Subject: Six-rotor crop sprayer for our dealers

Hello,

We supply spraying equipment to vineyards, orchards and rice growers through farm dealers. Many of their fields are too steep, wet or small for a tractor. We want a battery-powered six-rotor spraying aircraft that a grower can carry to the field edge in a pickup. We expect to sell 150 a year.

It must carry 16 litres (16 kg) and empty the tank within one flight of ten minutes. It should spray at least 2 L/min, at up to 3.5 bar. Growers pour from cans, so the filler needs a clear opening of at least 100 mm.

Our dealers already stock and charge a 44.4 V, 22 Ah pack. It measures 170 x 205 x 90 mm and weighs 5.6 kg. The aircraft must take it, and a grower must be able to swap it in the field without taking anything else off. Hovering with a full tank should draw no more than 5.5 kW.

Ready to fly, the aircraft may span 2.8 m over its blade tips. For transport it must stand on a floor space of 1.2 x 1.2 m and be no more than 0.9 m high. One person should make it ready without tools. Two people lift it, so keep it under 30 kg with the pack in and the tank empty.

It will work in spray mist, dust and rain, and be rinsed after use: IP54, please. Pilots will sometimes set it down hard on rough ground with a full tank, and the nozzles will get knocked. Dealers have hand tools and a heat gun, and must be able to change a motor, a blade or a whole arm.

Please tell us plainly where a target is tight.

Regards,
Product manager, spraying equipment

## Design

## What 16 litres asks of six rotors

The dry mass budget is 22.5 kg, so take-off is 38.5 kg. Added up, the parts come to an estimated 26.2 kg before cables and hoses. I therefore size the structure for 43 kg.

- **Hover power:** six 736 mm discs have 2.55 m². Lifting 378 N takes 2.9 kW ideally, or 5.5 kW at 53% overall efficiency. Power goes with mass^1.5, so 43 kg takes 6.5 kW.
- **Energy:** from 43 kg, with the tank emptying evenly, ten minutes take about 800 Wh. The pack holds 44.4 x 22 = 977 Wh.
- **Thrust:** about 137 N a rotor at full throttle, an estimate for the thrust stand. Six give 1.95 times the 43 kg.

## Getting 2.5 m of aircraft into a pickup

| Choice | Option | Result at the brief's limits |
|---|---|---|
| Propeller | 24 in | power rises by 29/24: 970 Wh, 99% of the pack |
| | 34 in | 2.86 m over the tips, with the same gap between discs |
| | **29 in** | 2.48 m, with 134 mm between discs |
| Folding | sideways | the next hinge is 395 mm away, but the rotor is 475 mm out, so arms laid along the hub collide |
| | upward | about 1.18 m high |
| | **downward** | 1.0 m across, 0.77 m high |
| Tank | above the hub | its 184 mm lifts the antenna to 0.95 m |
| | **between the legs** | stays within the height, and the arms hang round it |

The hinge pins lie 394.5 mm from the centre and 619 mm above the floor. Folded motors clear the floor by about 85 mm; a hinge 100 mm further in would put them on it. The arms fold 93 degrees. Their motors then hang outboard of the hinge pins, so their weight holds them on a metal stop.

## A fold joint that must have no play in flight

Full thrust acts 468 mm beyond the joint face: 64 N m. A latch opposite the pin would leave the pin working. With 42 mm between pin and upper edge it would carry 1.5 kN, and 0.06 mm of play would become 0.7 mm at the rotor.

Instead, a sleeve slides over the joint and draws both faces together on an M56 x 2 thread, in five turns by hand. Its pull is centred 26 mm from the face's upper edge, so it takes about 2.5 kN to keep the faces shut at full thrust. At a friction of 0.15 that takes about 22 N m on the sleeve, more than a bare hand gives, so the faces can part at their lower edge. Before release the sleeve needs a captive lever, and the joint's stiffness is to be tested with it. A key takes the twist, and an O-ring keeps the sleeve from creeping loose.

Inboard, the cast root's 38 mm spigot sees 76 N m, or 30 MPa. Outboard, the 40 x 1 mm tube sees 55 N m at the hinge's mouth: 47 MPa. At the cable hole it is 28 MPa nominal, and about three times that at the hole's edge.

## Rotors and blades

| Axis | Needs | Has |
|---|---|---|
| Rotor | 1,080 W at 48 turns/s = 3.6 N m before losses, hovering at 43 kg | 3.75 N m rated, 5.7 peak, direct drive |
| Blade pivot | 2.4 kN pull at 67 turns/s | hollow 8 mm post ends in double shear, 42 MPa |
| Arm fold | 64 N m in flight | threaded sleeve, once it has its lever; moved by hand |
| Pump | 2.6 L/min at 3.5 bar = 15 W | 60 W motor |

A stator 16 mm long is rated for 3 N m, 0.6 short of hovering full. Ours are 20 mm long: 3 x 20/16 = 3.75 N m, for 0.8 kg more on the aircraft.

Direct drive needs no gearbox in the spray. Two sealed 6001 bearings carry each shaft. The blades fold on their posts, and spinning straightens them. A strap ties the post tops together; with the clamp alone, each post would be a cantilever.

## Tank, pack and spray line

The tank's floor is dished toward a well with the outlet, so little liquid stays behind. Aluminium inserts are moulded in blind, so only filler and outlet pierce the wall. The moulding scatters by 1%; slots take that up at the legs and under the battery tray.

The pack lies in a recess on top of the tank, below the hub. Pull its plug, undo two straps, lift it over the rear stop and draw it aft. It sits 118 mm aft of centre, which moves the empty aircraft's balance about 25 mm aft.

Liquid runs through strainer, flow meter and pump to two tees, then in 8 mm hose to four nozzles under the side and front rotors. Size 015 nozzles give about 0.65 L/min each at 3.5 bar.

## Wires across an open hinge

Each arm's loom runs inside root and tube and crosses the hinge with slack for folding. It is tied to the board carrier just behind its plug, so folding never pulls on the plug. Foam seals the roots, the hub's walls and the canopy; a drain in each root lets out rain that enters the open hinge. The flight controller floats at 20 Hz, below the rotors' 37 to 48 turns/s.

## Materials and processes at 150 a year

| Pieces | Material and process | What it asks of the shape |
|---|---|---|
| Arm roots | A356, gravity die cast | draft, printed core, stock on seats and spigot |
| Hinges | 7075, turned and milled | tool access from the ends and sides |
| Lock sleeves | 6061 ribbed extrusion, turned | constant outer section |
| Pods | 6061, milled | two open halves |
| Arm, leg and skid tubes | 6061, sawn and drilled | straight, stock sizes |
| Floor, deck, shelf, tray | aluminium sheet, laser cut, some bent | one thickness each |
| Blades, leg sockets, tees | PA6-GF30, injection moulded | draft, clear parting |
| Tank | HDPE, rotationally moulded | round edges, 3 mm wall |
| Canopy | ASA, vacuum formed | 3 degrees of draft |
| Board carrier, neck ring, mast clamp | PA12, powder printed | one a machine, no tool |

Motor windings and magnets, speed controllers, bearings, pump, flow meter, nozzles, fittings, electronics and fasteners are bought.

## Building and servicing it

1. Set the roots on the hub floor; fit leg sockets, board carrier, deck and distribution board.
2. Slide on the lock sleeves, then bond and screw the inner hinges, which keep the sleeves captive.
3. Build the landing gear and bolt the fitted tank between the legs.
4. Build the motors, pods and arms, and pin the arms to the hub.
5. Plug in and tie the looms; fit shelf, aerials and hoses.
6. Test without blades, then fit propellers, pack and canopy, and leak test.

A propeller comes off whole with four screws. For a motor, undo the pod's six screws, turn its top aside on the leads, and unscrew the three phase lugs inside and then the motor's four screws; the new motor brings lugs and tube grommet on its leads. Rain that enters the open hinge can run down the tube and through the pod to its drain, so neutral-cure silicone covers the lugs and their screws; peel it off first, and renew it before closing the pod. An arm comes off with its pin, once its wiring and any hose are freed. A heat gun releases the bonded inner hinge.

## Check against the brief

The model that follows still lacks the sleeve levers named above, and the encapsulated stators and rubber arm buffers named below, which hold up its release for flight.

| Target | Verdict |
|---|---|
| 16 L | met on the sum: with about 16.4 L, a tank moulded 1% small would hold 15.9 L, so the sump is 4 mm deeper; that adds 0.28 L and makes 16.7 L nominal, or 16.7 x 0.97 = 16.2 L at worst, to be measured on the first tanks |
| Empty in a ten-minute flight | to be tested: 6.2 min of spraying, 82% of the pack from 43 kg |
| 2 L/min, up to 3.5 bar | met by nozzle rating: 2.6 L/min at 3.5 bar; the pump's 5 L/min is given without a pressure, so its curve must confirm that point |
| 100 mm filler | met: 116 mm |
| Dealers' pack, field swap | met: 174 mm between the tray's ears and 209 mm between its stops, for 170 x 205 mm; 15 mm of lift clears the stop, with about 100 mm free below the hub |
| 5.5 kW hovering full | missed at the estimated mass: 6.5 kW at 43 kg; met only at 38.5 kg. Larger propellers need longer arms and a wider hub, so we ask the buyer: 6.5 kW with 16 L, or 5.5 kW with 11.5 L? |
| 2.8 m open | met: 2.48 m |
| 1.2 x 1.2 x 0.9 m packed | met: 1.0 m across, 0.77 m high |
| One person, no tools | open: no step needs a tool, but the hand-tightened sleeves need their levers and must then prove stiff enough |
| Under 30 kg | likely, but not shown yet: the estimated 26.2 kg leaves 3.8 kg for cables, hoses, sleeve levers and arm buffers, which must still be added up; to be weighed |
| IP54 | open: the motors' 16 and 18 mm vents let dust and rain reach the windings, so the stators must be ordered encapsulated; then to be tested |
| Hard landing, full | to be tested: legs estimated at 61 MPa at 3 g, 138 MPa with a side load |
| Nozzle knocks | to be tested |
| Dealer repairs | met for blade, motor and whole arm: soldered phase leads would ask for more than hand tools and a heat gun, so they end in lugs, screwed to the speed controller inside the pod and covered with silicone against water from the tube |

Weak spots: the motors run close to their continuous torque when the tank is full, though the load falls as it empties. A burnt-out motor can bring the aircraft down, so their temperature is to be tested. An arm that is dropped instead of lowered hits a metal stop, and its joint must be inspected before flight. A rubber buffer must take the blow first, well beyond the stop's 12 mm from the pin, where it would be crushed; its place clear of the sleeve is still open, and drop tests must size it. The tank shades the link aerials at steep downward angles.

design.py (build123d, millimetres) builds the pieces and their assembly, and ends with product, the parts list, where each made piece names the folder of its shop programs. Its other words: bodies: what moves as one, the first standing still; joins: how the copies of a body hold; joints: a tree, each at 0 in the pose drawn; stops: copies that meet at the end of a range; cables: drawn only; order: each copy with the way it comes from, and how far; show: about six seconds of the product at work; slings: cloth or cord fast to two bodies; carries: the load of its use; yearly: how many are made in a year; spec: the ratings, loads, sizes and flows of such a product; drives: what moves each axis; tools: tool points with their payload; balances: it walks, flies, swims or balances. Part 1 of 4:

FILE: design.py
"""BP-X9 HEX crop sprayer: six folding arms, 29 inch propellers, 16 litre tank."""

import math
from contextlib import contextmanager
from functools import cache

from build123d import *


# ---- Layout
ARM_ANGLES = range(0, 360, 60)
AXIS_Z = 635  # arm axes above the floor
JOINT_R = 402  # hub centre to the hinges' joint faces
ROTOR_R = 870  # half the wheelbase
FOLD = 93
SPRAY_ARMS = (0, 3, 4, 5)  # the side and front arms carry nozzles
CLEAR = {3: 3.4, 4: 4.5, 5: 5.2, 6: 6.6}  # clearance holes by screw size
GLUE, SNUG, PRESS = 0.1, 0.04, 0.02  # bond line, the grip of a plug and of a dowel, on the diameter

# ---- Arm root, along x from the hub centre
ROOT_START, ROOT_W, ROOT_H, ROOT_CORNER, ROOT_DRAFT = 104, 80, 60, 5, 1.5
ROOT_WALL, ROOT_NECK_WALL, ROOT_STOCK = 2.6, 3.75, 2
ROOT_SEAT, ROOT_SEAT_BLEND = 160, 5  # so far it is milled flat for floor and deck
ROOT_NECK_D, SPIGOT_D, SPIGOT_L, SPIGOT_CONE, SPIGOT_PAD = 40, 38, 50, 3, 6
ROOT_FLARE = [  # x, width, height, corner radius
    (174, ROOT_W, ROOT_H, ROOT_CORNER), (186, 66, 52, 10), (198, 58, 47.5, 13.5), (210, 54.5, 45.5, 15.5), (222, 51.5, 44, 17), (234, 49, 43, 18),
    (246, 46.5, 42.2, 18.5), (258, 44, 41.5, 19), (270, 42.2, 41, 19.3), (282, 41, 40.5, 19.5), (294, ROOT_NECK_D, ROOT_NECK_D, ROOT_NECK_D / 2)]
ROOT_BOLTS, ROOT_LUG_W, ROOT_LUG_H, ROOT_LUG_L = [(x, y) for x in (112, 140) for y in (-43, 43)], 10, 8, 7.5
ROOT_PIN_X, ROOT_PIN_D, ROOT_PIN_L, ROOT_PIN_BOSS, PLATE_PIN_HOLE = 140, 5, 8, 6, 5.1
ROOT_DRAIN_X, ROOT_DRAIN_D = 169, 4
ROOT_RELIEF_W, ROOT_RELIEF_END, ROOT_RELIEF_R = 64, 128, 8  # inboard of the dowels, floor and deck take the load, and the seats are cut away

# ---- Hub and deck, about the hub centre at the height of the arm axes
FLOOR_T, FLOOR_A, FLOOR_Z, FLOOR_BREAK = 1.5, 173, -ROOT_H / 2, 0.3
DECK_T, DECK_A, DECK_BEND, FLANGE_GAP = 1.5, 156, 1.5, 0.5
HATCH_R, CLINCH_HOLE = 84, 4.2  # board and plugs come out through the hatch
LEAD_HOLES, LEAD_HOLE_D, LEAD_D = [(-12, 76), (12, 76)], 14, 8  # the battery leads' lugs pass them
TANK_SOCKET, TANK_SOCKET_D = (0, -76), 16
AERIAL_PANEL, AERIAL_SHIFT, AERIAL_Z, AERIAL_HOLE_D, AERIAL_D = 210, -17, -16, 7, 3
BOARD_A, BOARD_T, BOARD_POST = 54, 2, 10
BOARD_SCREWS = [(x, y) for x in (-47, 47) for y in (-27, 27)]
PLUG_R, PLUG_PITCH, PLUG_HOLE, PLUG_W, PLUG_H, PLUG_BODY, PLUG_SPIGOT = 38, 7.2, 2.7, 15.5, 8.2, 7.65, 7.7  # AMASS XT60PW-F
PLUG_TABS, PLUG_SLOT = [(6, -6.75), (6, 6.75)], (1.7, 0.6)
BATTERY_PADS, BATTERY_HOLE, STUD_D, STUD_H, LUG_RING_T = [(-12, 0), (12, 0)], 7, 16, 8, 1.5
BOARD_OUTLETS, SMALL_PITCH, SMALL_HOLE = {"Pump": (0, -47), "Power module": (0, 47)}, 5, 1.8  # AMASS XT30UPB-F
LOOM_D, SIGNAL_D, LOOM_Z = 11, 2.2, FLOOR_Z + BOARD_POST + BOARD_T + PLUG_H / 2
CARRIER_R, CARRIER_T, SADDLE_R, SADDLE_L, SADDLE_D = 58, 1.5, 80, 16, 6
SHELF_L, SHELF_W, SHELF_T, SHELF_SCREWS = 206, 72, 1.5, [(x, y) for x in (-94, 94) for y in (-24, 24)]
SHELF_BEND, SHELF_FLANGE_W, SHELF_FLANGE_L, SHELF_WINDOW = 1.5, 144, 10, (40, 44)  # its flanges hang in the hatch
DAMPER_X, DAMPER_Y, DAMPER_D, DAMPER_H, DAMPER_NECK = 31, 23, 12, 10, 7
DAMPERS = [(x, y) for x in (-DAMPER_X, DAMPER_X) for y in (-DAMPER_Y, DAMPER_Y)]
CRADLE_W, CRADLE_EAR, CRADLE_WINDOW = 44, 14, (26, 34)
WHIPS, WHIP_L = [(-95, -24), (95, -24)], 70  # the control link's aerials hang under the floor, ahead of the battery and outside its width
SMA_D, SMA_PITCH, SMA_L, SMA_FLATS, SMA_NUT_H, SMA_BODY, SMA_HOLE, COAX_D = 6.35, 0.706, 11, 8, 2, 9, 6.5, 1.8  # SMA, 1/4-36 UNS; RG178
WALL_SEAL_T, WALL_SEAL_W, ROOT_SEAL_T, ROOT_SEAL_X, SEAL_OVERSIZE = 5, 5, 8, ROOT_PIN_X + 9, 2.5  # closed-cell foam
CANOPY_SEAL_T, CANOPY_SEAL_GAP, CANOPY_SEAL_A, CANOPY_SEAL_W, LEDGE_T = 5, 3.7, 149, 7, 3

# ---- Canopy, about the same point
CANOPY_A, CANOPY_Z, CANOPY_WALL, CANOPY_DRAFT = 174, -22, 1.6, 3
LIP, LIP_H = 4, 8
CROWN_Z, CROWN_SIDE, CROWN_END = 66, 18, 9  # top, and its fall to the sides and to the ends
BAND_X, BAND_H, BAND_BLEND = 90, 5, 16
NOTCH_W, NOTCH_Z = 82, 31
LUG_W, LUG_T, LUG_H, LUG_THREAD = 20, 10, 30, 12
LUG_BACK = CANOPY_A - CANOPY_WALL + (CANOPY_Z - FLOOR_Z) * math.tan(math.radians(CANOPY_DRAFT))
LUG_SHIFT = 18  # along its panel, clear of the legs

# ---- Folding joint, along x from the joint face
TUBE_D, TUBE_WALL, TUBE_PIN_HOLE = 40, 1, 3.2
PIVOT_BACK, PIVOT_DROP = 7.5, 16
TONGUE_W, TONGUE_R, SLOT_W, SLOT_L, KEY_L, KEY_NOTCH = 14, 6.5, 14.2, 14.8, 5.5, 6
KNUCKLE_R, LANDING_L, LANDING_RUNOUT = 8.2, 12.5, 5.5  # folded, the collar's face lies on a flat under the head
PIN_D, PIN_PLAY, PIN_GRIP, PIN_HEAD_D, PIN_HEAD_H, PIN_POCKET_W = 6, 0.06, 26, 10, 2, 11
PIN_GROOVE_D, PIN_GROOVE, PIN_L = 4, (PIN_GRIP + 0.1, PIN_GRIP + 0.85), PIN_GRIP + 2.5  # DIN 6799 groove
PIN_OUT = [(PIN_D - 1, PIN_L), (PIN_D - PIN_PLAY, PIN_L - 0.5), (PIN_D - PIN_PLAY, 0), (PIN_HEAD_D, 0), (PIN_HEAD_D, -PIN_HEAD_H)]
WAY_D, WAY_CORNER, PILOT_D = 37, 5.5, 18
INNER_D, INNER_L, HEAD_D, HEAD_L, INNER_SCREW_X, INNER_SINK = 45, 84, 52, 30, -42, 0.3
INNER_SINK_D, INNER_LEAD, BOND_HOLE_X, BOND_HOLE_D = 6.72 + 2 * INNER_SINK, 8, -36, 2
HOLLOW_D, HOLLOW_END_D, HOLLOW_SPAN, HOLLOW_ARC = 46, 25, (-26, -10), 140  # the head is undercut inside, above the pivot
COLLAR_D, COLLAR_L, LOCK_PITCH = 56, 15, 2  # M56 x 2
HARD_COAT, LOCK_ROOM = 0.03, 0.12  # collar and sleeve are hard anodised; each thread is cut so much deeper, on the diameter, and 0.12 of play is left
OUTER_D, OUTER_L, OUTER_SOCKET, OUTER_SCREW_X = 46, 70, 52, 32
CLAMP_LUG_X, CLAMP_LUG_W, CLAMP_LUG_Z, CLAMP_FILLET = 42, 14, -33, 5.5
CLAMP_SCREWS, CLAMP_SCREW_Z, CLIP_SCREW_X = (47, 58), -28.5, 66
SLIT_W, SLIT_SAW_D, SLIT_Z, SLIT_END = 1.5, 45, -18, 39
SLEEVE_D, SLEEVE_ROOT_D, SLEEVE_L, SLEEVE_RIB, SLEEVE_GROOVES, SLEEVE_GROOVE_W = 64, 60.5, 57, 5, 10, 7
SLEEVE_THREAD, SLEEVE_RING = (35, 45), (8, 10)  # its thread, and the groove of the O-ring that keeps it from creeping loose
SLEEVE_GUIDE = 15  # so far it fits the head, and is relieved beyond
CORD, RING_GLAND = 1.5, 1.2  # O-rings are squeezed 20%
SLEEVE_BACK, SLEEVE_LOCKED = 256.5, JOINT_R - HEAD_L - SLEEVE_RIB  # against the root's flare, and against the hinge's head
SLEEVE_PARKED = (291, 314, 312, 321, 304, 262)  # unlocked, each rests anywhere on its root
TUBE_START = JOINT_R + OUTER_L - OUTER_SOCKET
GROMMET_X, GROMMET_D = 700, 14
INNER_OUT = [(ROOT_NECK_D + 0.4, -INNER_L), (INNER_D, INNER_LEAD - INNER_L), (INNER_D, -HEAD_L), (HEAD_D - 3, -HEAD_L), (HEAD_D, 1.5 - HEAD_L),
             (HEAD_D, -0.5), (HEAD_D - 1, 0)]  # its taper lifts the sleeve off the root
INNER_BORE = [(SPIGOT_D + GLUE + 0.6, -INNER_L), (SPIGOT_D + GLUE, 0.3 - INNER_L), (SPIGOT_D + GLUE, SPIGOT_L - INNER_L), (PILOT_D, SPIGOT_L - INNER_L)]
COLLAR = [(COLLAR_D - 2.4, 0), (COLLAR_D, 1.2), (COLLAR_D, COLLAR_L - 1.2), (COLLAR_D - 2.4, COLLAR_L)]
TUBE_SEAT = TUBE_D + 0.2  # drawn tube is within 0.15
OUTER_BORE = [(TUBE_SEAT + 1, OUTER_L), (TUBE_SEAT, OUTER_L - 0.5), (TUBE_SEAT, OUTER_L - OUTER_SOCKET), (PILOT_D, OUTER_L - OUTER_SOCKET)]
SLEEVE_MOUTH = COLLAR_D + 0.6
SLEEVE_BORE = [(SLEEVE_MOUTH + 1, SLEEVE_L), (SLEEVE_MOUTH, SLEEVE_L - 0.5), (SLEEVE_MOUTH, SLEEVE_THREAD[1]), (COLLAR_D, SLEEVE_THREAD[1]),
               (COLLAR_D, SLEEVE_THREAD[0]), (SLEEVE_MOUTH, SLEEVE_THREAD[0]), (SLEEVE_MOUTH, SLEEVE_GUIDE), (HEAD_D + 1.8, SLEEVE_GUIDE),
               (HEAD_D + 0.2, SLEEVE_GUIDE - 1), (HEAD_D + 0.2, SLEEVE_RIB), (INNER_D + 1.2, SLEEVE_RIB), (INNER_D + 0.2, SLEEVE_RIB - 0.5), (INNER_D + 0.2, 0)]

# ---- Pod halves, about the rotor axis where it crosses the tube's
POD_W, POD_END, POD_H, POD_CORNER, POD_CHAMFER, POD_FILLET = 60, 46, 33, 14, 2, 9.5
POD_WALL, POD_FLOOR, POD_ROOM_START, POD_ROOM_CORNER = 2, {"top": 3, "bottom": 2}, -43, 9.5
NECK_R, NECK_START, NECK_END, NECK_GAP, NECK_FILLET = 24, -85, -46, 0.5, 5.5
TUBE_STOP, POD_WAY_R, NECK_GAP_END, RIM_PAD_Y = -44, 17, -28, 31.5  # the halves touch only on the pads of their rim ears
POD_SEAL_T, POD_SEAL_W, POD_SEAL_NIP = 1.5, 4, 0.4  # closed-cell foam, squeezed by a third
POD_PIN_X, POD_PIN_D, POD_PIN_L, POD_PIN_HOLE = -66, 4, 6, 4.1  # a dowel in each half sets the thrust axis
POD_DRAIN, POD_DRAIN_D = (38, 0), 3.4
SIDE_SCREWS, SIDE_SCREW_Z = (-24, 24), 26
EAR_T, EAR_W, EAR_R = 8, 70, 5.5
NECK_SCREWS = [(x, y) for x in (-77, -55) for y in (-30, 30)]
RIM_SCREWS = [(16, -34.5), (16, 34.5)]
TUBE_L = ROTOR_R + TUBE_STOP - TUBE_START

# ---- Motor, along z from the top of the pod
PILOT_RING_D, PILOT_H, FOOT_D, FOOT_H, MOTOR_PCD = 32, 2, 56, 7, 46
BASE_D, BASE_H, BASE_RIM, BASE_FLOOR_Z, TOWER_D, SEAT_D = 104, 19, 1.5, 9, 38, 34
BASE_VENTS, BASE_VENT_R, BASE_VENT_D, LEAD_NOTCH_W, LEAD_NOTCH_Z = 12, 39, 16, 17, 11
PHASE_D, PHASE_PITCH, PHASE_Z, PHASE_BUNDLE = 4, 4.6, 15.5, [(-1.6, -2.7), (3.1, 0), (-1.6, 2.7)]
PHASE_SCREWS, PHASE_BLOCK_TOP, PHASE_LUG = [(-25.5, y) for y in (-10, 0, 10)], 23, (6, 13)  # the lugs are screwed to the speed controller, under silicone
PHASE_SEAT = POD_FLOOR["bottom"] - POD_H + PHASE_BLOCK_TOP  # as the pod sees it
STATOR_D, STATOR_H, STATOR_Z, SLOTS, POLES = 96, 20, 21, 36, 42
STATOR_TOP = STATOR_Z + STATOR_H
SHAFT_D, BEARING_D, BEARING_W, BEARING_SPLIT, SHOULDER_D = 12, 28, 8, 17.2, 24  # bearing 6001
BELL_D, BELL_BORE, BELL_Z, BELL_CEILING, BELL_TOP, BOSS_D, BOSS_TOP = 106, 103, 20, 45, 47, 38, 56
BELL_VENTS, BELL_VENT_R, BELL_VENT_D = 8, 35, 18
SHAFT_HEAD_D, SHAFT_HEAD_H, SHAFT_END, CLIP_GROOVE_D, CLIP_T = 16, 2, -5.5, 11.5, 1  # DIN 471 groove
BELL_SEAT_D, SHAFT_BORE, SHAFT_BORE_END = 13, 7, 48  # the journal passes freely through the bell
SPACER_D, SPACER_BORE, SPACER_L = 15, SHAFT_D + 0.2, STATOR_TOP + PILOT_H - 2 * BEARING_W
BASE_UNDER = [(PILOT_RING_D - 1.1, -PILOT_H), (PILOT_RING_D - 0.1, 0.5 - PILOT_H), (PILOT_RING_D - 0.1, 0), (FOOT_D, 0), (FOOT_D, FOOT_H),
              (BASE_D - 3, FOOT_H), (BASE_D, FOOT_H + 1.5), (BASE_D, BASE_H)]
BASE_TOWER = [(SEAT_D - 1, STATOR_TOP), (SEAT_D, STATOR_TOP - 0.5), (SEAT_D, STATOR_Z), (TOWER_D, STATOR_Z), (TOWER_D, BASE_H), (BASE_D, BASE_H)]
BEARING_SEAT, JOURNAL_D = BEARING_D - 0.02, SHAFT_D + 0.005  # M7 at its tight end, which grips up to 80 C, and k5; the bearings' C4 play takes up both
LOWER_SEAT = [(BEARING_D + 0.6, -PILOT_H), (BEARING_SEAT, 0.3 - PILOT_H), (BEARING_SEAT, BEARING_W - PILOT_H), (SHOULDER_D, BEARING_W - PILOT_H)]
UPPER_SEAT = [(BEARING_D + 0.6, STATOR_TOP), (BEARING_SEAT, STATOR_TOP - 0.3), (BEARING_SEAT, STATOR_TOP - BEARING_W), (SHOULDER_D, STATOR_TOP - BEARING_W)]
BELL_OUT = [(BOSS_D - 1, BOSS_TOP), (BOSS_D, BOSS_TOP - 0.5), (BOSS_D, BELL_TOP + 2), (BOSS_D + 4, BELL_TOP), (BELL_D - 3, BELL_TOP),
            (BELL_D, BELL_TOP - 1.5), (BELL_D, BELL_Z)]
BELL_IN = [(BELL_BORE + 0.8, BELL_Z), (BELL_BORE, BELL_Z + 0.4), (BELL_BORE, STATOR_TOP), (BELL_BORE - 3, STATOR_TOP), (BELL_BORE - 3, BELL_CEILING),
           (BELL_SEAT_D, BELL_CEILING)]
SHAFT_OUT = [(SHAFT_D - 1, SHAFT_END), (JOURNAL_D, SHAFT_END + 0.5), (JOURNAL_D, BELL_CEILING + 0.2), (BELL_SEAT_D + 0.03, BELL_CEILING + 1.2),
             (BELL_SEAT_D + 0.03, BOSS_TOP), (SHAFT_HEAD_D, BOSS_TOP), (SHAFT_HEAD_D, BOSS_TOP + SHAFT_HEAD_H)]

# ---- Propeller
BLADE_PIVOT, BLADE_ROOT_T, BLADE_EYE_R = 36, 6.5, 19
BUSH_D, POST_D, POST_PLAY, POST_PILOT_D, POST_PILOT_L = 12, 10, 0.04, 8, 2.3
WASHER_T, BOLT_WASHER = 0.5, {3: 0.5, 4: 0.8, 5: 1, 6: 3}
WAVE_D, WAVE_BORE, WAVE_T, WAVES, WAVE_FREE, WAVE_GAP = 18, 10.5, 0.25, 3, 1.3, 0.9  # about 70 N in its gap, and 0.65 short of solid
POST_L = BLADE_ROOT_T + 2 * WASHER_T + WAVE_GAP
POST_OUT = [(POST_PILOT_D - 0.6, -POST_PILOT_L), (POST_PILOT_D - POST_PLAY, 0.3 - POST_PILOT_L), (POST_PILOT_D - POST_PLAY, 0), (POST_D - POST_PLAY, 0)]
PROP_CLAMP_T, PROP_STRAP_T, PROP_END_R, PROP_WAIST, PROP_PCD, PROP_PILOT_D = 5, 2.5, 11, 11, 28, SHAFT_HEAD_D + 0.1
BLADE_ROWS = [  # span, leading and trailing edge, pitch angle, thickness
    (16, BLADE_EYE_R, -BLADE_EYE_R, 0, BLADE_ROOT_T), (30, 19.5, -21.5, 6, 5.8), (48, 21.5, -28, 14, 5.4), (72, 25, -37, 19, 5), (105, 28, -41, 18, 4.5),
    (145, 28, -38, 15, 4.2), (190, 26, -34, 13, 3.8), (235, 23, -29, 11, 3.4), (280, 20, -23, 10, 3), (310, 17, -19, 9, 2.7), (332, 14, -16, 8, 2.4)]
BLADE_TOE = 3  # the band draws the folded blades together
BLADE_LAND, BLADE_BLEND = 1, 25
BLADE_SWEEP = {"CCW": (-195, 198), "CW": (-198, 195)}  # from folded, through spread, until each meets the clamp or its screws
BAND_SPAN, BAND_W, BAND_T = 280, 12, 1.6

# ---- Nozzle rod, down z from the underside of the pod
ROD_FLANGE_D, ROD_FLANGE_T, ROD_PCD, ROD_BOSS_D, ROD_BOSS_L, ROD_STEM_D, ROD_STEM_L = 38, 3, 30, 22, 16, 18, 86
ROD_D, ROD_WALL, ROD_SOCKET, ROD_END, ROD_BORE_D = 14, 1.5, 16, 166, 6
ROD_LEAD, ROD_LEAD_ANGLE = 1.5, 20  # lead-in for the nozzle's O-ring, to ISO 3601-2
ROD_CORE_D, ROD_CORE_END = 14, -40  # drilled out from above, short of the passage
INLET_Z, INLET_ANGLE, HOSE_D = -58, 60, 8
INLET_THREAD, INLET_PITCH, INLET_TAP_END, INLET_TIP, INLET_SHOULDER = 10, 1, 1.5, 3, 15  # M10 x 1, taper in parallel
INLET_DRILL, ROD_PASSAGE_END, NOZZLE_L, NOZZLE_SOCKET, DRILL_POINT = INLET_THREAD - INLET_PITCH, INLET_Z + 3, 46, 14, 0.3
ROD_FOOT_OUT = [(ROD_STEM_D - 1, -ROD_STEM_L), (ROD_STEM_D, 0.5 - ROD_STEM_L), (ROD_STEM_D, -ROD_BOSS_L - 2), (ROD_BOSS_D, -ROD_BOSS_L),
                (ROD_BOSS_D, -ROD_FLANGE_T), (ROD_FLANGE_D, -ROD_FLANGE_T), (ROD_FLANGE_D, 0)]

# ---- Landing gear; a leg runs down z from the hub floor, with x outward
LEG_D, LEG_X, LEG_Y, LEG_ANGLE = 20, 141, 70, 21
LEG_WALL, SKID_WALL, SKID_BREAK = 1, 1.5, 0.4  # the braces are of the legs' tube; the skids' ends are chamfered inside and out
FOAM_D, FOAM_L, FOAM_EDGE, FOAM_BORE, SKID_L = 38, 160, 2, LEG_D - 1, 540
FOAM_OUT = [(FOAM_D - 12, 0), (FOAM_D, 9), (FOAM_D, FOAM_L - FOAM_EDGE), (FOAM_D - 2 * FOAM_EDGE, FOAM_L)]
SPLAY = math.radians(LEG_ANGLE)
LEG_TOP = AXIS_Z + FLOOR_Z - FLOOR_T
LEG_L = (LEG_TOP - FOAM_D / 2) / math.cos(SPLAY)
BRACE_AT, TANK_AT = 480, 302  # down the leg
TEE_D, TEE_L, TEE_BRANCH, TEE_SCREW_X, SKID_STOP, BRACE_STOP = 26, 44, 46, 34, 13, 17
SOCKET_L, SOCKET_T, SOCKET_SCREW_Z, LIMITER_D = 48, 4, -34, 6  # steel sleeves keep its screws tight
GUSSET_ANGLES, GUSSET_T, GUSSET_R, GUSSET_SPAN = (156, 198), 2.8, 44, (12, -26)  # between the bolts
BRACE_L = 2 * (LEG_X + BRACE_AT * math.sin(SPLAY) - BRACE_STOP)
TEE_GAP, TEE_FLANGE, TEE_BOSS, PIP_HOLE = 0.4, 4, 9.5, 5.2
TEE_BOSSES = [(-17, 6.5), (30, -18), (30, 18)]
PEG_L, PEG_FLAT, PEG_FLAT_L, PEG_PIP = 68, 5.5, 38, 3
PEG_SLOT, RAIL_SLOT, TRAY_SLOT = (12, 8), (11, 7), (8, 5.5)  # they take up the tank's moulding scatter of 1%

# ---- Tank, in the product's frame
TANK_WALL, TANK_EDGE, TANK_BLEND = 3, 7, 6
RAIL_W, RAIL_L, RAIL_T, RAIL_X = 24, 200, 1.5, 180
LEDGE_Z = LEG_TOP - TANK_AT * math.cos(SPLAY) + PEG_FLAT + RAIL_T
TANK_PLAN = [(100, -212), (186, -144), (200, -110), (200, 150), (130, 222)]
TANK_TOP, TANK_DECK, TANK_EAVES = 420, (116, -141, 190), (356, 200, -218, 232)  # half width, front, rear; the eaves with their height
TANK_BOTTOM, SUMP_TOP, SUMP_FLOOR, DISH_R = 236, (162, -160, 165), (92, -126, 134), 1000  # the floor is dished toward its keel
WELL_D, WELL_DEPTH, WELL_DRAFT = 68, 20, 10
NOSE_R, NOSE_TOP, FILLER_Y, CHIN = 84, 402, -207, ((-205, LEDGE_Z), (-295, 376))
RECESS_X, RECESS_Y, RECESS_Z, GROOVE_X, GROOVE_W, GROOVE_Y, GROOVE_H = 94, -108, 403, 50, 20, -76, 4
FILLER_D, FILLER_BORE, FILLER_TOP, FILLER_PITCH, FILLER_TRIM = 123, 116, 427, 4, 1  # its rim is faced flat
TANK_BOLTS = [(x, y) for x in (-RAIL_X, RAIL_X) for y in (-LEG_Y, LEG_Y)]
TRAY_SCREWS = [(x, y) for x in (-74, 74) for y in (35, 165)]
SPARE_INSERTS = [(-55, -127), (55, -127)]  # left empty
PUMP_Y, PUMP_FEET = 90, [(x, y) for x in (-36, 36) for y in (-25, 25)]
METER_AT, METER_FEET, OUTLET_AT, OUTLET_D = (52, -8), [(-23, 0), (23, 0)], (0, -70), 21.5
INSERT_FLATS, INSERT_L, INSERT_THREAD = {4: 8, 6: 12}, {4: 12, 6: 16}, {4: 9, 6: 13}  # blind hexagon inserts, moulded in
INSERT_WAIST, INSERT_NECK, INSERT_FOOT, INSERT_END_R = {4: 6.4, 6: 9}, 4, 3, 2  # the melt fills their waist
INSERT_PROUD = 1.5  # under the dished floor they stand proud
CAP_D, CAP_H, CAP_WALL, CAP_GRIPS, CAP_PANEL, CAP_PAD, CAP_PAD_RIM = 133, 22, 2.4, 12, 1.4, 0.8, 3.5
GASKET_T, GASKET_SQUEEZE, GASKET_BORE = 4, 1.2, 108
CAP_TOP = FILLER_TOP + GASKET_T - GASKET_SQUEEZE + CAP_WALL + CAP_PANEL
CAP_BORE = FILLER_D + 0.9  # the play of a moulded thread
GASKET_D, VENT_D, VENT_STEM_D = CAP_BORE + 0.5, 34, 12
STRAP_W, STRAP_T, STRAP_BEND, STRAP_ARCH = 18, 1.5, 18, [(-25, 0), (-62, 19), (-87, 3)]
STRAP_EYE, STRAP_TUCK, STRAP_LAP = 2, 45, 10  # its end is turned back round the hitch screw, and bonded
RING_T, RING_WALL, HITCH_Y, HITCH_Z, HITCH_W = 8, 5, -75, 5, 27
BATTERY, BATTERY_Y, BELT_Y, BELT_W, BELT_T = (170, 205, 90), 118, (-50, 50), 25, 1.2  # the straps' places count from the pack's middle
TRAY_T, TRAY_BEND, STOP_GAP, PAD_T, PAD_W, PAD_HOLE = 2, 2, 2, 5, 22, 12
TRAY_W, TRAY_L, TRAY_Z = BATTERY[0], BATTERY[1] + 2 * (STOP_GAP - TRAY_BEND), RECESS_Z  # its flat part
STOP_W, STOP_L, STOP_PAD = {"front": 56, "rear": 100}, 18, (48, 14, 3)  # padded lips, bent up, stop the pack fore and aft
BELT_EAR_W, BELT_EAR_L, BELT_SLOT, BELT_BAR, BELT_LAP = 40, 26, (BELT_W + 5, 4), 6, 30
HORN_X, HORN_L, HORN_ROOT, HORN_TIP = 42, 22, 20, 5

# ---- Satellite antenna, on the left root
MAST_ARM, MAST_X, MAST_D, MAST_FOOT, MAST_SOCKET, MAST_L, MAST_CLAMP_W, PUCK_D = 3, 309, 6, 44, 16, 72, 12, 66


def polar(radius, angle):
    return radius * math.cos(math.radians(angle)), radius * math.sin(math.radians(angle))


def bolt_circle(pcd, count=4, start=45):
    return [polar(pcd / 2, start + 360 * k / count) for k in range(count)]


def lean(height, draft):
    return height * math.tan(math.radians(draft))


def half_section(corners, axis="Z"):
    """The half section of a round piece, from its (diameter, place along the axis) corners."""
    with BuildSketch(Plane.XZ) as section:
        Polygon(*[(d / 2, s) if axis == "Z" else (s, d / 2) for d, s in corners], align=None)
    return section.sketch


def twelve_sides(apothem, z=0, corner=6):
    with BuildSketch(Plane.XY.offset(z)) as outline:
        RegularPolygon(apothem, 12, major_radius=False, rotation=15)
        fillet(outline.vertices(), corner)
    return outline.sketch


def across(x, z=0, y=0):
    """A place whose z axis lies along +y."""
    return Pos(x, y, z) * Rot(-90, 0, 0)


def both_sides(x, half_width):
    return [Rot(turn, 0, 0) * across(x, 0, half_width) for turn in (0, 180)]


def underneath(x, y, z):
    return Pos(x, y, z) * Rot(180, 0, 0)


UP = (Align.CENTER, Align.CENTER, Align.MIN)
DOWN = (Align.CENTER, Align.CENTER, Align.MAX)


# ======================================================================== Hub
def root_section(x, width, height, corner):
    """A box with round corners whose top and bottom fall away from the parting, or a circle."""
    if 2 * corner >= height:
        quarter = [[polar(height / 2, a) for a in arc] for arc in ((0, 2, 4), (4, 45, 86), (86, 88, 90))]
    else:
        run = width / 2 - corner
        top = height / 2 - lean(run, ROOT_DRAFT)
        crest = (run + polar(corner, 45)[0], top - corner + polar(corner, 45)[1])
        quarter = [[(width / 2, 0), (width / 2, top - corner)], [(width / 2, top - corner), crest, (run, top)], [(run, top), (0, height / 2)]]
    edges = []
    for sy, sz in ((1, 1), (-1, 1), (-1, -1), (1, -1)):
        for run in quarter[::sy * sz]:
            points = [(x, sy * y, sz * z) for y, z in run[::sy * sz]]
            edges.append(Edge.make_line(*points) if len(points) == 2 else Edge.make_three_point_arc(*points))
    return Face(Wire(edges))


SHOULDER_X = JOINT_R - INNER_L
ROOT_END = SHOULDER_X + SPIGOT_L
SPIGOT_OUT = [(SPIGOT_D - 1.6, ROOT_END), (SPIGOT_D, ROOT_END - 0.8), (SPIGOT_D, SHOULDER_X), (ROOT_NECK_D, SHOULDER_X - SPIGOT_CONE)]


def root_inside(x, width, height, corner):
    """The inside at a section of the flare; the wall grows toward the neck, where the bending stress does."""
    along = max(x - ROOT_FLARE[5][0], 0) / (ROOT_FLARE[-1][0] - ROOT_FLARE[5][0])
    wall = ROOT_WALL + (ROOT_NECK_WALL - ROOT_WALL) * along
    return x, width - 2 * wall, height - 2 * wall, corner - wall


@cache
def root_room(beyond=0):
    """The inside of a root, carried on beyond both ends."""
    rows = [root_inside(*row) for row in ROOT_FLARE]
    rows[0] = (rows[0][0] - 1.5, *rows[0][1:])
    rows[1] = (rows[1][0] - 1.5, *rows[1][1:])
    with BuildPart() as room:
        extrude(root_section(*rows[0]), rows[0][0] - ROOT_START + beyond, dir=(-1, 0, 0))
        loft([root_section(*row) for row in rows])
        extrude(root_section(*rows[-1]), ROOT_END - rows[-1][0] + beyond, dir=(1, 0, 0))
        with Locations([Pos(JOINT_R, 0, 0) * side for side in both_sides(INNER_SCREW_X, SPIGOT_D / 2)]):  # pads give the hinge screws their thread
            Cone(4, 6.5, SPIGOT_PAD, align=DOWN, mode=Mode.SUBTRACT)
        fillet([e for pad in room.faces().filter_by(GeomType.CONE) for e in pad.edges() if e.geom_type not in (GeomType.CIRCLE, GeomType.LINE)], 2)
        with Locations(Rot(0, 0, 0), Rot(180, 0, 0)), Locations((ROOT_PIN_X, 0, ROOT_H / 2)):
            Cone(4.5, 8, ROOT_PIN_BOSS, align=DOWN, mode=Mode.SUBTRACT)
    return room.part


@cache
def root_body():
    """The casting as a solid, with stock on its seats and its spigot."""
    seat = (ROOT_W, ROOT_H + 2 * ROOT_STOCK, 0.8)
    with BuildPart() as body:
        extrude(root_section(ROOT_SEAT, *seat), ROOT_SEAT - ROOT_START, dir=(-1, 0, 0))
        loft([root_section(ROOT_SEAT, *seat), root_section(ROOT_SEAT + ROOT_SEAT_BLEND, *ROOT_FLARE[0][1:])])
        extrude(root_section(*ROOT_FLARE[0]), ROOT_FLARE[0][0] - ROOT_SEAT - ROOT_SEAT_BLEND, dir=(-1, 0, 0))
        loft([root_section(*row) for row in ROOT_FLARE])
        extrude(root_section(*ROOT_FLARE[-1]), ROOT_END - ROOT_FLARE[-1][0], dir=(1, 0, 0))
        for side in (1, -1):
            with BuildSketch(Plane.XZ.offset(side * (ROOT_W / 2 - 2))) as lugs:
                with Locations([(x, way * (ROOT_H / 2 - (ROOT_LUG_H - 0.9) / 2)) for x, y in ROOT_BOLTS if y > 0 for way in (1, -1)]):
                    RectangleRounded(ROOT_LUG_W, ROOT_LUG_H + 0.9, 0.7)
            extrude(lugs.sketch, ROOT_LUG_L + 2, dir=(0, -side, 0), taper=2)
    return body.part


def root_relief():
    """The notch in each seat, open toward the hub's centre."""
    with BuildSketch() as relief, Locations((ROOT_START, 0)):
        RectangleRounded(2 * (ROOT_RELIEF_END - ROOT_START), ROOT_RELIEF_W, ROOT_RELIEF_R)
    return relief.sketch


@cache
def make_root():
    with BuildPart() as root:
        add(root_body())
        add(root_room(1), mode=Mode.SUBTRACT)
        revolve(half_section([*SPIGOT_OUT, (ROOT_NECK_D + 2, SPIGOT_OUT[-1][1] - SPIGOT_CONE), (ROOT_NECK_D + 2, ROOT_END)], "X"), Axis.X, mode=Mode.SUBTRACT)
        with Locations(Rot(0, 0, 0), Rot(180, 0, 0)), Locations((0, 0, ROOT_H / 2)):
            Box(2 * ROOT_SEAT + 2 * ROOT_SEAT_BLEND, 2 * ROOT_W, 2 * ROOT_STOCK, align=UP, mode=Mode.SUBTRACT)
            with Locations(ROOT_BOLTS):
                Hole(2, ROOT_LUG_H + 1)
            with Locations((ROOT_PIN_X, 0)):
                Hole((ROOT_PIN_D - PRESS) / 2, ROOT_PIN_BOSS + 1)
        extrude(root_relief(), ROOT_H, both=True, mode=Mode.SUBTRACT)
        with Locations(underneath(ROOT_DRAIN_X, 0, -ROOT_H / 2)):  # what rains into the open hinge runs out here
            Hole(ROOT_DRAIN_D / 2, 6)
        with Locations(across(JOINT_R + INNER_SCREW_X)):
            Cylinder(1.5, SPIGOT_D + 2, mode=Mode.SUBTRACT)
    return root.part


@cache
def make_root_seal():
    """Plugs a root, just outboard of its dowels, round the loom and its signal lead; a knife slit lets the plug through."""
    _, width, height, corner = root_inside(*ROOT_FLARE[0])
    with BuildPart() as seal:
        with BuildSketch():
            RectangleRounded(width + SEAL_OVERSIZE, height + SEAL_OVERSIZE / 2, corner + SEAL_OVERSIZE / 2)
            with Locations((0, LOOM_Z)):
                Circle(LOOM_D / 2, mode=Mode.SUBTRACT)
                with Locations((0, (LOOM_D + SIGNAL_D) / 2)):
                    SlotCenterToCenter(1, SIGNAL_D, rotation=90, mode=Mode.SUBTRACT)
        extrude(amount=ROOT_SEAL_T)
    return seal.part


PANEL_ANGLES = [angle + 30 for angle in ARM_ANGLES]
LUG_PLACES = [Rot(0, 0, angle) * Pos(LUG_BACK - LUG_T / 2, side * LUG_SHIFT, FLOOR_Z) for angle, side in zip(PANEL_ANGLES, (1, 0, -1, 1, 0, -1))]
HUB_BOLTS = [tuple((Rot(0, 0, angle) * Pos(x, y)).position)[:2] for angle in ARM_ANGLES for x, y in ROOT_BOLTS]
HUB_PINS = [polar(ROOT_PIN_X, angle) for angle in ARM_ANGLES]
FLANGE_W, FLANGE_A = 2 * lean(DECK_A, 15), DECK_A + DECK_BEND
FLANGE_L = ROOT_H - DECK_BEND - FLANGE_GAP  # its straight part


def hub_plate():
    with BuildSketch() as plate:
        RegularPolygon(FLOOR_A, 6, major_radius=False)
        RegularPolygon(ROOT_SEAT, 6, major_radius=False, rotation=30, mode=Mode.INTERSECT)
        fillet(plate.vertices(), 6)
        for places, d in ((HUB_BOLTS, CLEAR[4]), (HUB_PINS, PLATE_PIN_HOLE), ([tuple(at.position)[:2] for at in LUG_PLACES] + BOARD_SCREWS, CLEAR[3]),
                          (LEAD_HOLES, LEAD_HOLE_D), ([TANK_SOCKET], TANK_SOCKET_D + 0.2), (WHIPS, SMA_HOLE)):
            with Locations(places):
                Circle(d / 2, mode=Mode.SUBTRACT)
    return plate.sketch


@cache
def make_hub():
    """A hand that lifts the aircraft meets its rim, which is chamfered on both faces."""
    with BuildPart() as hub:
        extrude(hub_plate(), FLOOR_T)
        chamfer([edge for face in hub.faces().filter_by(Plane.XY) for edge in face.outer_wire().edges()], FLOOR_BREAK)
    return hub.part


def deck_plate():
    """The part of the deck that stays flat."""
    with BuildSketch() as plate:
        RegularPolygon(DECK_A, 12, major_radius=False, rotation=15)
        Circle(HATCH_R, mode=Mode.SUBTRACT)
        for places, d in ((HUB_BOLTS, CLEAR[4]), (HUB_PINS, PLATE_PIN_HOLE), (SHELF_SCREWS, CLINCH_HOLE)):
            with Locations(places):
                Circle(d / 2, mode=Mode.SUBTRACT)
    return plate.sketch


AERIAL_HOLE = Rot(0, 0, AERIAL_PANEL) * Pos(FLANGE_A + DECK_T, AERIAL_SHIFT, AERIAL_Z - ROOT_H / 2) * Rot(0, 90, 0)


@cache
def make_deck():
    """Six flanges, bent down, close the gaps between the roots."""
    with BuildPart() as deck:
        extrude(deck_plate(), DECK_T)
        with BuildSketch([Plane(Rot(0, 0, angle) * Rot(90, 0, 0)) for angle in PANEL_ANGLES]):
            with Locations((DECK_A, -DECK_BEND)):
                Circle(DECK_BEND + DECK_T)
                Circle(DECK_BEND, mode=Mode.SUBTRACT)
                Rectangle(10, 10, align=(Align.MIN, Align.MIN), mode=Mode.INTERSECT)
            with Locations((FLANGE_A, -DECK_BEND)):
                Rectangle(DECK_T, FLANGE_L, align=(Align.MIN, Align.MAX))
        extrude(amount=FLANGE_W / 2, both=True)
        with Locations(AERIAL_HOLE):
            Hole(AERIAL_HOLE_D / 2, DECK_T + 1)
    return deck.part


@cache
def make_wall_seal():
    """A frame stuck inside a flange; its edges press on deck and floor, and two roots close in on its sides."""
    gap = 2 * (FLANGE_A * math.sin(math.radians(30)) - ROOT_W / 2) / math.cos(math.radians(30))
    with BuildPart() as seal:
        with BuildSketch():
            RectangleRounded(gap - SEAL_OVERSIZE, ROOT_H + SEAL_OVERSIZE, 0.5)
            RectangleRounded(FLANGE_W - 3 * WALL_SEAL_W, ROOT_H + SEAL_OVERSIZE - 2 * WALL_SEAL_W, 4, mode=Mode.SUBTRACT)
        extrude(amount=WALL_SEAL_T)
    return seal.part


@cache
def make_carrier():
    """Keeps the board off the floor; each loom is tied to one of its saddles, so that folding an arm never pulls at a plug."""
    bar_z = LOOM_Z - FLOOR_Z - (LOOM_D + SADDLE_D) / 2
    with BuildPart() as carrier:
        with BuildSketch():
            Circle(CARRIER_R)
            with PolarLocations(SADDLE_R, 6):
                Rectangle(SADDLE_L, 2 * SADDLE_D)
            with PolarLocations(SADDLE_R / 2, 6):
                Rectangle(SADDLE_R, 2 * SADDLE_D)
        extrude(amount=CARRIER_T)
        with PolarLocations(SADDLE_R, 6):
            with GridLocations(SADDLE_L - 4, 0, 2, 1):
                Box(4, SADDLE_D - 1, bar_z, align=UP)
            with Locations(Pos(0, 0, bar_z) * Rot(0, 90, 0)):
                Cylinder(SADDLE_D / 2, SADDLE_L)
        with PolarLocations((CARRIER_R + SADDLE_R) / 2 - 8, 6):
            Box(SADDLE_R - CARRIER_R + 2, 3, 5, align=UP)
        with Locations(BOARD_SCREWS):
            Cylinder(3.5, BOARD_POST, align=UP)
            Hole(CLEAR[3] / 2)
    return carrier.part


def twelve_sided_ring(inside, outside, corner, thickness):
    with BuildPart() as ring:
        with BuildSketch():
            add(twelve_sides(outside, corner=corner))
            add(twelve_sides(inside), mode=Mode.SUBTRACT)
        extrude(amount=thickness)
    return ring.part


LEDGE_LEVEL = ROOT_H / 2 + DECK_T + CANOPY_SEAL_GAP


@cache
def make_canopy_ledge():
    """Cemented inside the skirt, above the notches; it presses the seal on the deck's rim."""
    drawn_in = lean(LEDGE_LEVEL + LEDGE_T - CANOPY_Z, CANOPY_DRAFT)
    return twelve_sided_ring(CANOPY_SEAL_A, CANOPY_A - CANOPY_WALL - drawn_in, 14 - CANOPY_WALL - drawn_in, LEDGE_T)


@cache
def make_canopy_seal():
    return twelve_sided_ring(CANOPY_SEAL_A, CANOPY_SEAL_A + CANOPY_SEAL_W, 6, CANOPY_SEAL_T)


def flange_outline(width, length, slot=None):
    """The straight part of a flange, from its bend along +y; a slot for a strap lies behind a bar at its edge."""
    with BuildSketch() as outline:
        Rectangle(width, length, align=(Align.CENTER, Align.MIN))
        fillet(outline.vertices().group_by(Axis.Y)[-1], 4)
        if slot:
            with Locations((0, length - BELT_BAR - slot[1] / 2)):
                SlotOverall(*slot, mode=Mode.SUBTRACT)
    return outline.sketch


def flange(thickness, radius, outline):
    """A flange bent up by 90 degrees from the edge y = 0 of a sheet that lies on z = 0."""
    with BuildPart() as bent:
        with BuildSketch(Plane.YZ), Locations((0, radius + thickness)):
            Circle(radius + thickness)
            Circle(radius, mode=Mode.SUBTRACT)
            Rectangle(10, 10, align=(Align.MIN, Align.MAX), mode=Mode.INTERSECT)
        extrude(amount=outline.bounding_box().size.X / 2, both=True)
        extrude(Pos(0, radius, radius + thickness) * Rot(90, 0, 0) * outline, thickness, dir=(0, 1, 0))
    return bent.part


def shelf_plate():
    """The part of the shelf that stays flat."""
    with BuildSketch() as plate:
        RectangleRounded(SHELF_L, SHELF_W, 12)
        RectangleRounded(*SHELF_WINDOW, 8, mode=Mode.SUBTRACT)
        for places, d in ((SHELF_SCREWS, CLEAR[3]), (DAMPERS, DAMPER_NECK)):
            with Locations(places):
                Circle(d / 2, mode=Mode.SUBTRACT)
    return plate.sketch


def shelf_flanges():
    """Each flange's edge of the plate, with y outward, and its outline."""
    return [(Rot(0, 0, turn) * Pos(0, SHELF_W / 2), flange_outline(SHELF_FLANGE_W, SHELF_FLANGE_L)) for turn in (0, 180)]


@cache
def make_shelf():
    """Bridges the deck's hatch, and lifts off with all that it carries; two flanges, bent down, put its first mode far above blade passing."""
    with BuildPart() as shelf:
        extrude(shelf_plate(), SHELF_T)
        for edge, outline in shelf_flanges():
            add(edge * Pos(0, 0, SHELF_T) * Rot(0, 180, 0) * flange(SHELF_T, SHELF_BEND, outline))
    return shelf.part


@cache
def make_cradle():
    """Carries the flight controller on four damper balls, at 20 Hz: well under the rotors' 37 to 48 turns a second."""
    with BuildPart() as cradle:
        with BuildSketch() as plate:
            Rectangle(CRADLE_W, 2 * DAMPER_Y)
            with Locations((0, -DAMPER_Y), (0, DAMPER_Y)):
                SlotCenterToCenter(2 * DAMPER_X, CRADLE_EAR)
            fillet([v for v in plate.vertices() if abs(abs(v.X) - CRADLE_W / 2) < 0.01], 3)
            RectangleRounded(*CRADLE_WINDOW, 6, mode=Mode.SUBTRACT)
            with Locations(DAMPERS):
                Circle(DAMPER_NECK / 2, mode=Mode.SUBTRACT)
        extrude(amount=SHELF_T)
    return cradle.part


def crown(x, y):
    """Height of the canopy's top: a shallow dome, and a raised band that fades out toward the front."""
    def ease(t):
        t = min(max(t, 0), 1)
        return t * t * (3 - 2 * t)
    band = BAND_H * ease((y + 190) / 170) * ease((BAND_X + BAND_BLEND / 2 - abs(x)) / BAND_BLEND)
    return CROWN_Z - CROWN_SIDE * (x / CANOPY_A) ** 2 - CROWN_END * (y / CANOPY_A) ** 2 + band


def crown_section(y, wall):
    foot, head = BAND_X + BAND_BLEND / 2, BAND_X - BAND_BLEND / 2
    stations = [-185, -foot, -head, head, foot, 185]
    with BuildSketch(Plane.XZ.offset(-y)) as section:
        with BuildLine():
            for a, b in zip(stations, stations[1:]):
                slopes = [(1, -2 * CROWN_SIDE * x / CANOPY_A**2) for x in (a, b)]
                Spline([(x, crown(x, y) - wall) for x in (a, b)], tangents=slopes)
            Polyline((185, crown(185, y) - wall), (185, -60), (-185, -60), (-185, crown(185, y) - wall))
        make_face()
    return section.sketch


@cache
def canopy_body(wall, below=0, wider=0):
    """The canopy as a solid, smaller by wall and carried on below its rim."""
    apothem, z = CANOPY_A - wall + wider + lean(below, CANOPY_DRAFT), CANOPY_Z - below
    with BuildPart() as lip:
        extrude(twelve_sides(apothem + LIP, z, 14 - wall), LIP_H + below - wall, taper=CANOPY_DRAFT)
        fillet(lip.edges().group_by(Axis.Z)[-1], 5 - wall)
    with BuildPart() as body:
        extrude(twelve_sides(apothem, z, 14 - wall), 100 + below, taper=CANOPY_DRAFT)
        loft([crown_section(y, wall) for y in range(-186, 187, 62)], mode=Mode.INTERSECT)
        skirt = [f for f in body.faces() if abs(f.normal_at().Z) < 0.2]
        fillet([e for f in skirt for e in f.edges() if e.bounding_box().min.Z > 20], 4.6 - wall)
        add(lip.part)
    return body.part


@cache
def make_canopy():
    with BuildPart() as canopy:
        add(canopy_body(0))
        add(canopy_body(CANOPY_WALL, 2), mode=Mode.SUBTRACT)
        with Locations((0, 0, NOTCH_Z)), PolarLocations(CANOPY_A, 6):
            Box(20, NOTCH_W, 70, align=DOWN, mode=Mode.SUBTRACT)
    return canopy.part

@cache
def make_canopy_lug():
    """Cemented inside the skirt; a screw from under the hub draws it down."""
    shift = lean(LUG_H, CANOPY_DRAFT)
    with BuildPart() as lug:
        with BuildSketch(Plane.XZ):
            Polygon((-LUG_T / 2, 0), (LUG_T / 2, 0), (LUG_T / 2 - shift, LUG_H), (-LUG_T / 2 - shift, LUG_H), align=None)
        extrude(amount=LUG_W / 2, both=True)
        Cylinder(1.5, LUG_THREAD, align=UP, mode=Mode.SUBTRACT)
        Cylinder(1.25, LUG_THREAD + 2, align=UP, mode=Mode.SUBTRACT)
    return lug.part


# ======================================================================== Folding joint
def cable_way():
    """The bore through both hinge halves, flat where the pivot lies under it."""
    with BuildSketch(Plane.YZ) as way:
        Circle(WAY_D / 2)
        with Locations((0, TONGUE_R - PIVOT_DROP)):
            Rectangle(WAY_D, WAY_D, align=(Align.CENTER, Align.MAX), mode=Mode.SUBTRACT)
        fillet(way.vertices().group_by(Axis.Y)[0], WAY_CORNER)
    return way.sketch


def head_hollow():
    """The undercut over the cable way: an arc about the arm's axis, with round ends."""
    middle = (HOLLOW_D - HOLLOW_END_D) / 2
    with BuildSketch(Plane.YZ.offset(HOLLOW_SPAN[0])) as hollow:
        Polygon((0, 0), *[polar(HOLLOW_D, 90 + HOLLOW_ARC * k / 2) for k in (-1, 0, 1)], align=None)
        Circle(HOLLOW_D / 2, mode=Mode.INTERSECT)
        with PolarLocations(middle, 2, 90 - HOLLOW_ARC / 2, HOLLOW_ARC, endpoint=True):
            Circle(HOLLOW_END_D / 2)
    return hollow.sketch


def knuckle_line():
    """The underside of the inner hinge's head: from the joint face, round the knuckle, along the landing and out."""
    landing = Pos(-PIVOT_BACK, -PIVOT_DROP) * Rot(0, 0, 90 - FOLD) * Pos(0, -PIVOT_BACK)
    corner = landing * Pos(PIVOT_BACK * math.tan(math.radians(FOLD / 2)), 0)
    with BuildLine() as line:
        FilletPolyline((0, 2 - PIVOT_DROP), corner.position, (landing * Pos(-LANDING_L, 0)).position, radius=KNUCKLE_R)
        JernArc((landing * Pos(-LANDING_L, 0)).position, polar(1, 270 - FOLD), LANDING_RUNOUT, 90)
    return line.wire()


@cache
def make_inner_hinge():
    with BuildPart() as hinge:
        revolve(half_section([*INNER_OUT, (PILOT_D, 0), *INNER_BORE[::-1]], "X"), Axis.X)
        extrude(cable_way(), SPIGOT_L - INNER_L, mode=Mode.SUBTRACT)
        extrude(head_hollow(), HOLLOW_SPAN[1] - HOLLOW_SPAN[0], dir=(1, 0, 0), mode=Mode.SUBTRACT)
        with BuildSketch(Plane.XZ):  # notch for the key, slot for the tongue
            Rectangle(KEY_NOTCH, HEAD_D, align=(Align.MAX, Align.MIN))
            Rectangle(SLOT_L, HEAD_D, align=(Align.MAX, Align.MAX))
        extrude(amount=SLOT_W / 2, both=True, mode=Mode.SUBTRACT)
        with BuildSketch(Plane.XZ):
            with BuildLine():
                add(knuckle := knuckle_line())
                runout, face = (end.center() for end in knuckle.vertices().sort_by(Axis.Y)[::len(knuckle.vertices()) - 1])
                Polyline(runout, (1, runout.Y), (1, face.Y), face)
            make_face()
        extrude(amount=HEAD_D / 2, both=True, mode=Mode.SUBTRACT)
        with BuildSketch(Plane.XZ.offset(PIN_GRIP / 2), Plane.XZ.offset(-PIN_GRIP / 2 - HEAD_D / 2)):  # pockets for the pin's head and clip
            with Locations((-PIVOT_BACK, -PIVOT_DROP - 5)):
                SlotCenterToCenter(10, PIN_POCKET_W, rotation=90)
        extrude(amount=HEAD_D / 2, mode=Mode.SUBTRACT)
        with Locations(across(-PIVOT_BACK, -PIVOT_DROP)):
            Cylinder(PIN_D / 2, HEAD_D, mode=Mode.SUBTRACT)
        with Locations(both_sides(INNER_SCREW_X, INNER_D / 2)):
            CounterSinkHole(CLEAR[3] / 2, INNER_SINK_D / 2, 5, 90)
        with Locations(both_sides(BOND_HOLE_X, INNER_D / 2)):  # retaining compound goes in at one, until it shows at the other
            Hole(BOND_HOLE_D / 2, 5)
    return hinge.part


@cache
def make_hinge_pin():
    with BuildPart() as pin:
        revolve(half_section([(0, PIN_L), *PIN_OUT, (0, -PIN_HEAD_H)]), Axis.Z)
        revolve(half_section([(PIN_GROOVE_D, PIN_GROOVE[0]), (PIN_D, PIN_GROOVE[0]), (PIN_D, PIN_GROOVE[1]), (PIN_GROOVE_D, PIN_GROOVE[1])]), Axis.Z,
                mode=Mode.SUBTRACT)
    return pin.part


def clamp_outline():
    """The outer hinge's barrel with its clamp lug, seen along the arm."""
    with BuildSketch(Plane.YZ.offset(CLAMP_LUG_X)) as outline:
        Circle(OUTER_D / 2)
        Rectangle(CLAMP_LUG_W, -CLAMP_LUG_Z, align=(Align.CENTER, Align.MAX))
        fillet(outline.vertices().filter_by_position(Axis.Y, CLAMP_LUG_Z + 1, -1), CLAMP_FILLET)
        fillet(outline.vertices().group_by(Axis.Y)[0], 1.5)
    return outline.sketch


# The holes across the lug, each tapped in the cheek at its -z: the far one for the clamp screws, the near one for the hose clip's own screw.
LUG_HOLES = [*[across(x, CLAMP_SCREW_Z) * Rot(180, 0, 0) for x in CLAMP_SCREWS], across(CLIP_SCREW_X, CLAMP_SCREW_Z)]


@cache
def make_outer_hinge():
    with BuildPart() as hinge:
        revolve(half_section([(PILOT_D, 0), *COLLAR, (OUTER_D, COLLAR_L), (OUTER_D, OUTER_L), (PILOT_D, OUTER_L)], "X"), Axis.X)
        extrude(clamp_outline(), OUTER_L - CLAMP_LUG_X)
        revolve(half_section([*OUTER_BORE, (0, OUTER_BORE[-1][1]), (0, OUTER_L)], "X"), Axis.X, mode=Mode.SUBTRACT)
        with BuildSketch(Plane.YZ):  # key
            Circle(HEAD_D / 2)
            Rectangle(TONGUE_W, HEAD_D, align=(Align.CENTER, Align.MIN), mode=Mode.INTERSECT)
        extrude(amount=-KEY_L)
        extrude(cable_way(), OUTER_L / 2, both=True, mode=Mode.SUBTRACT)
        with BuildSketch(Plane.XZ):  # tongue
            with Locations((-PIVOT_BACK, -PIVOT_DROP)):
                Circle(TONGUE_R)
                Rectangle(PIVOT_BACK, 2 * TONGUE_R, align=(Align.MIN, Align.CENTER))
                Circle((PIN_D + HARD_COAT) / 2, mode=Mode.SUBTRACT)
        extrude(amount=TONGUE_W / 2, both=True)
        with BuildSketch(Plane.XZ):  # slit, with the saw's run-out
            with Locations((OUTER_L, SLIT_Z - SLIT_SAW_D / 2)):
                SlotCenterToCenter(2 * (OUTER_L - SLIT_END), SLIT_SAW_D)
        extrude(amount=SLIT_W / 2, both=True, mode=Mode.SUBTRACT)
        with Locations(LUG_HOLES):
            Cylinder(CLEAR[3] / 2, CLAMP_LUG_W, align=UP, mode=Mode.SUBTRACT)
            Cylinder(1.5, CLAMP_LUG_W, align=DOWN, mode=Mode.SUBTRACT)
        with Locations(across(OUTER_SCREW_X)):
            Cylinder(1.5, OUTER_D + 2, mode=Mode.SUBTRACT)
    return hinge.part


def sleeve_section():
    with BuildSketch(Plane.YZ) as section:
        Circle(SLEEVE_D / 2)
        with PolarLocations(SLEEVE_ROOT_D / 2, SLEEVE_GROOVES):
            Polygon((0, 1 - SLEEVE_GROOVE_W / 2), (3, -SLEEVE_GROOVE_W / 2 - 1), (3, SLEEVE_GROOVE_W / 2 + 1), (0, SLEEVE_GROOVE_W / 2 - 1), align=None,
                    mode=Mode.SUBTRACT)
    return section.sketch


SLEEVE_OUT = [(SLEEVE_D - 5, 0), (SLEEVE_D + 1, 3), (SLEEVE_D + 1, SLEEVE_L - 2.5), (SLEEVE_D - 4, SLEEVE_L)]


@cache
def make_sleeve():
    with BuildPart() as sleeve:
        extrude(sleeve_section(), SLEEVE_L)
        revolve(half_section([*SLEEVE_OUT, *SLEEVE_BORE], "X"), Axis.X, mode=Mode.INTERSECT)
        with Locations(Pos(SLEEVE_RING[0], 0, 0) * Rot(0, 90, 0)):
            Cylinder(HEAD_D / 2 + RING_GLAND, SLEEVE_RING[1] - SLEEVE_RING[0], align=UP, mode=Mode.SUBTRACT)
    return sleeve.part


@cache
def make_arm_tube():
    with BuildPart() as tube:
        revolve(half_section([(TUBE_D, 0), (TUBE_D, TUBE_L), (TUBE_D - 2 * TUBE_WALL, TUBE_L), (TUBE_D - 2 * TUBE_WALL, 0)], "X"), Axis.X)
        with Locations(across(JOINT_R + OUTER_SCREW_X - TUBE_START)):
            Cylinder(TUBE_PIN_HOLE / 2, TUBE_D + 2, mode=Mode.SUBTRACT)
        with Locations((GROMMET_X - TUBE_START, 0, 0)):
            Cylinder(GROMMET_D / 2, TUBE_D, align=UP, mode=Mode.SUBTRACT)
        with Locations((ROTOR_R + POD_PIN_X - TUBE_START, 0, 0)):
            Cylinder(POD_PIN_HOLE / 2, TUBE_D + 2, mode=Mode.SUBTRACT)
    return tube.part


# ======================================================================== Pod and motor
def pod_outline(ears, rim_ears=True):
    """A pod half from above: its box, or the flange with the screw ears."""
    with BuildSketch() as outline:
        with Locations((NECK_START, 0)):
            Rectangle(POD_END - NECK_START, POD_W, align=(Align.MIN, Align.CENTER))
        fillet(outline.vertices().group_by(Axis.X)[-1], POD_CORNER)
        if ears:
            with BuildLine():
                Polyline((NECK_START, EAR_W / 2), (NECK_END, EAR_W / 2), (NECK_END + 14, POD_W / 2), (NECK_END + 14, -POD_W / 2),
                         (NECK_END, -EAR_W / 2), (NECK_START, -EAR_W / 2), close=True)
            make_face()
            if rim_ears:
                with Locations(RIM_SCREWS):
                    Circle(EAR_R)
            fillet([v for v in outline.vertices() if abs(abs(v.Y) - POD_W / 2) < 0.01 and NECK_END < v.X < POD_END - POD_CORNER - 1], POD_FILLET)
    return outline.sketch


def pod_room():
    with BuildSketch() as room:
        with Locations((POD_ROOM_START, 0)):
            Rectangle(POD_END - POD_WALL - POD_ROOM_START, POD_W - 2 * POD_WALL, align=(Align.MIN, Align.CENTER))
        fillet(room.vertices().group_by(Axis.X)[-1], POD_CORNER - POD_WALL)
        fillet(room.vertices().group_by(Axis.X)[0], POD_ROOM_CORNER)
    return room.sketch


def neck_section():
    """The clamp neck of the pod, seen along the tube."""
    with BuildSketch() as section:
        Circle(NECK_R)
        Rectangle(EAR_W + 30, 2 * EAR_T)
        fillet([v for v in section.vertices() if abs(v.X) < NECK_R and v.Y > 1], NECK_FILLET)
    return section.sketch
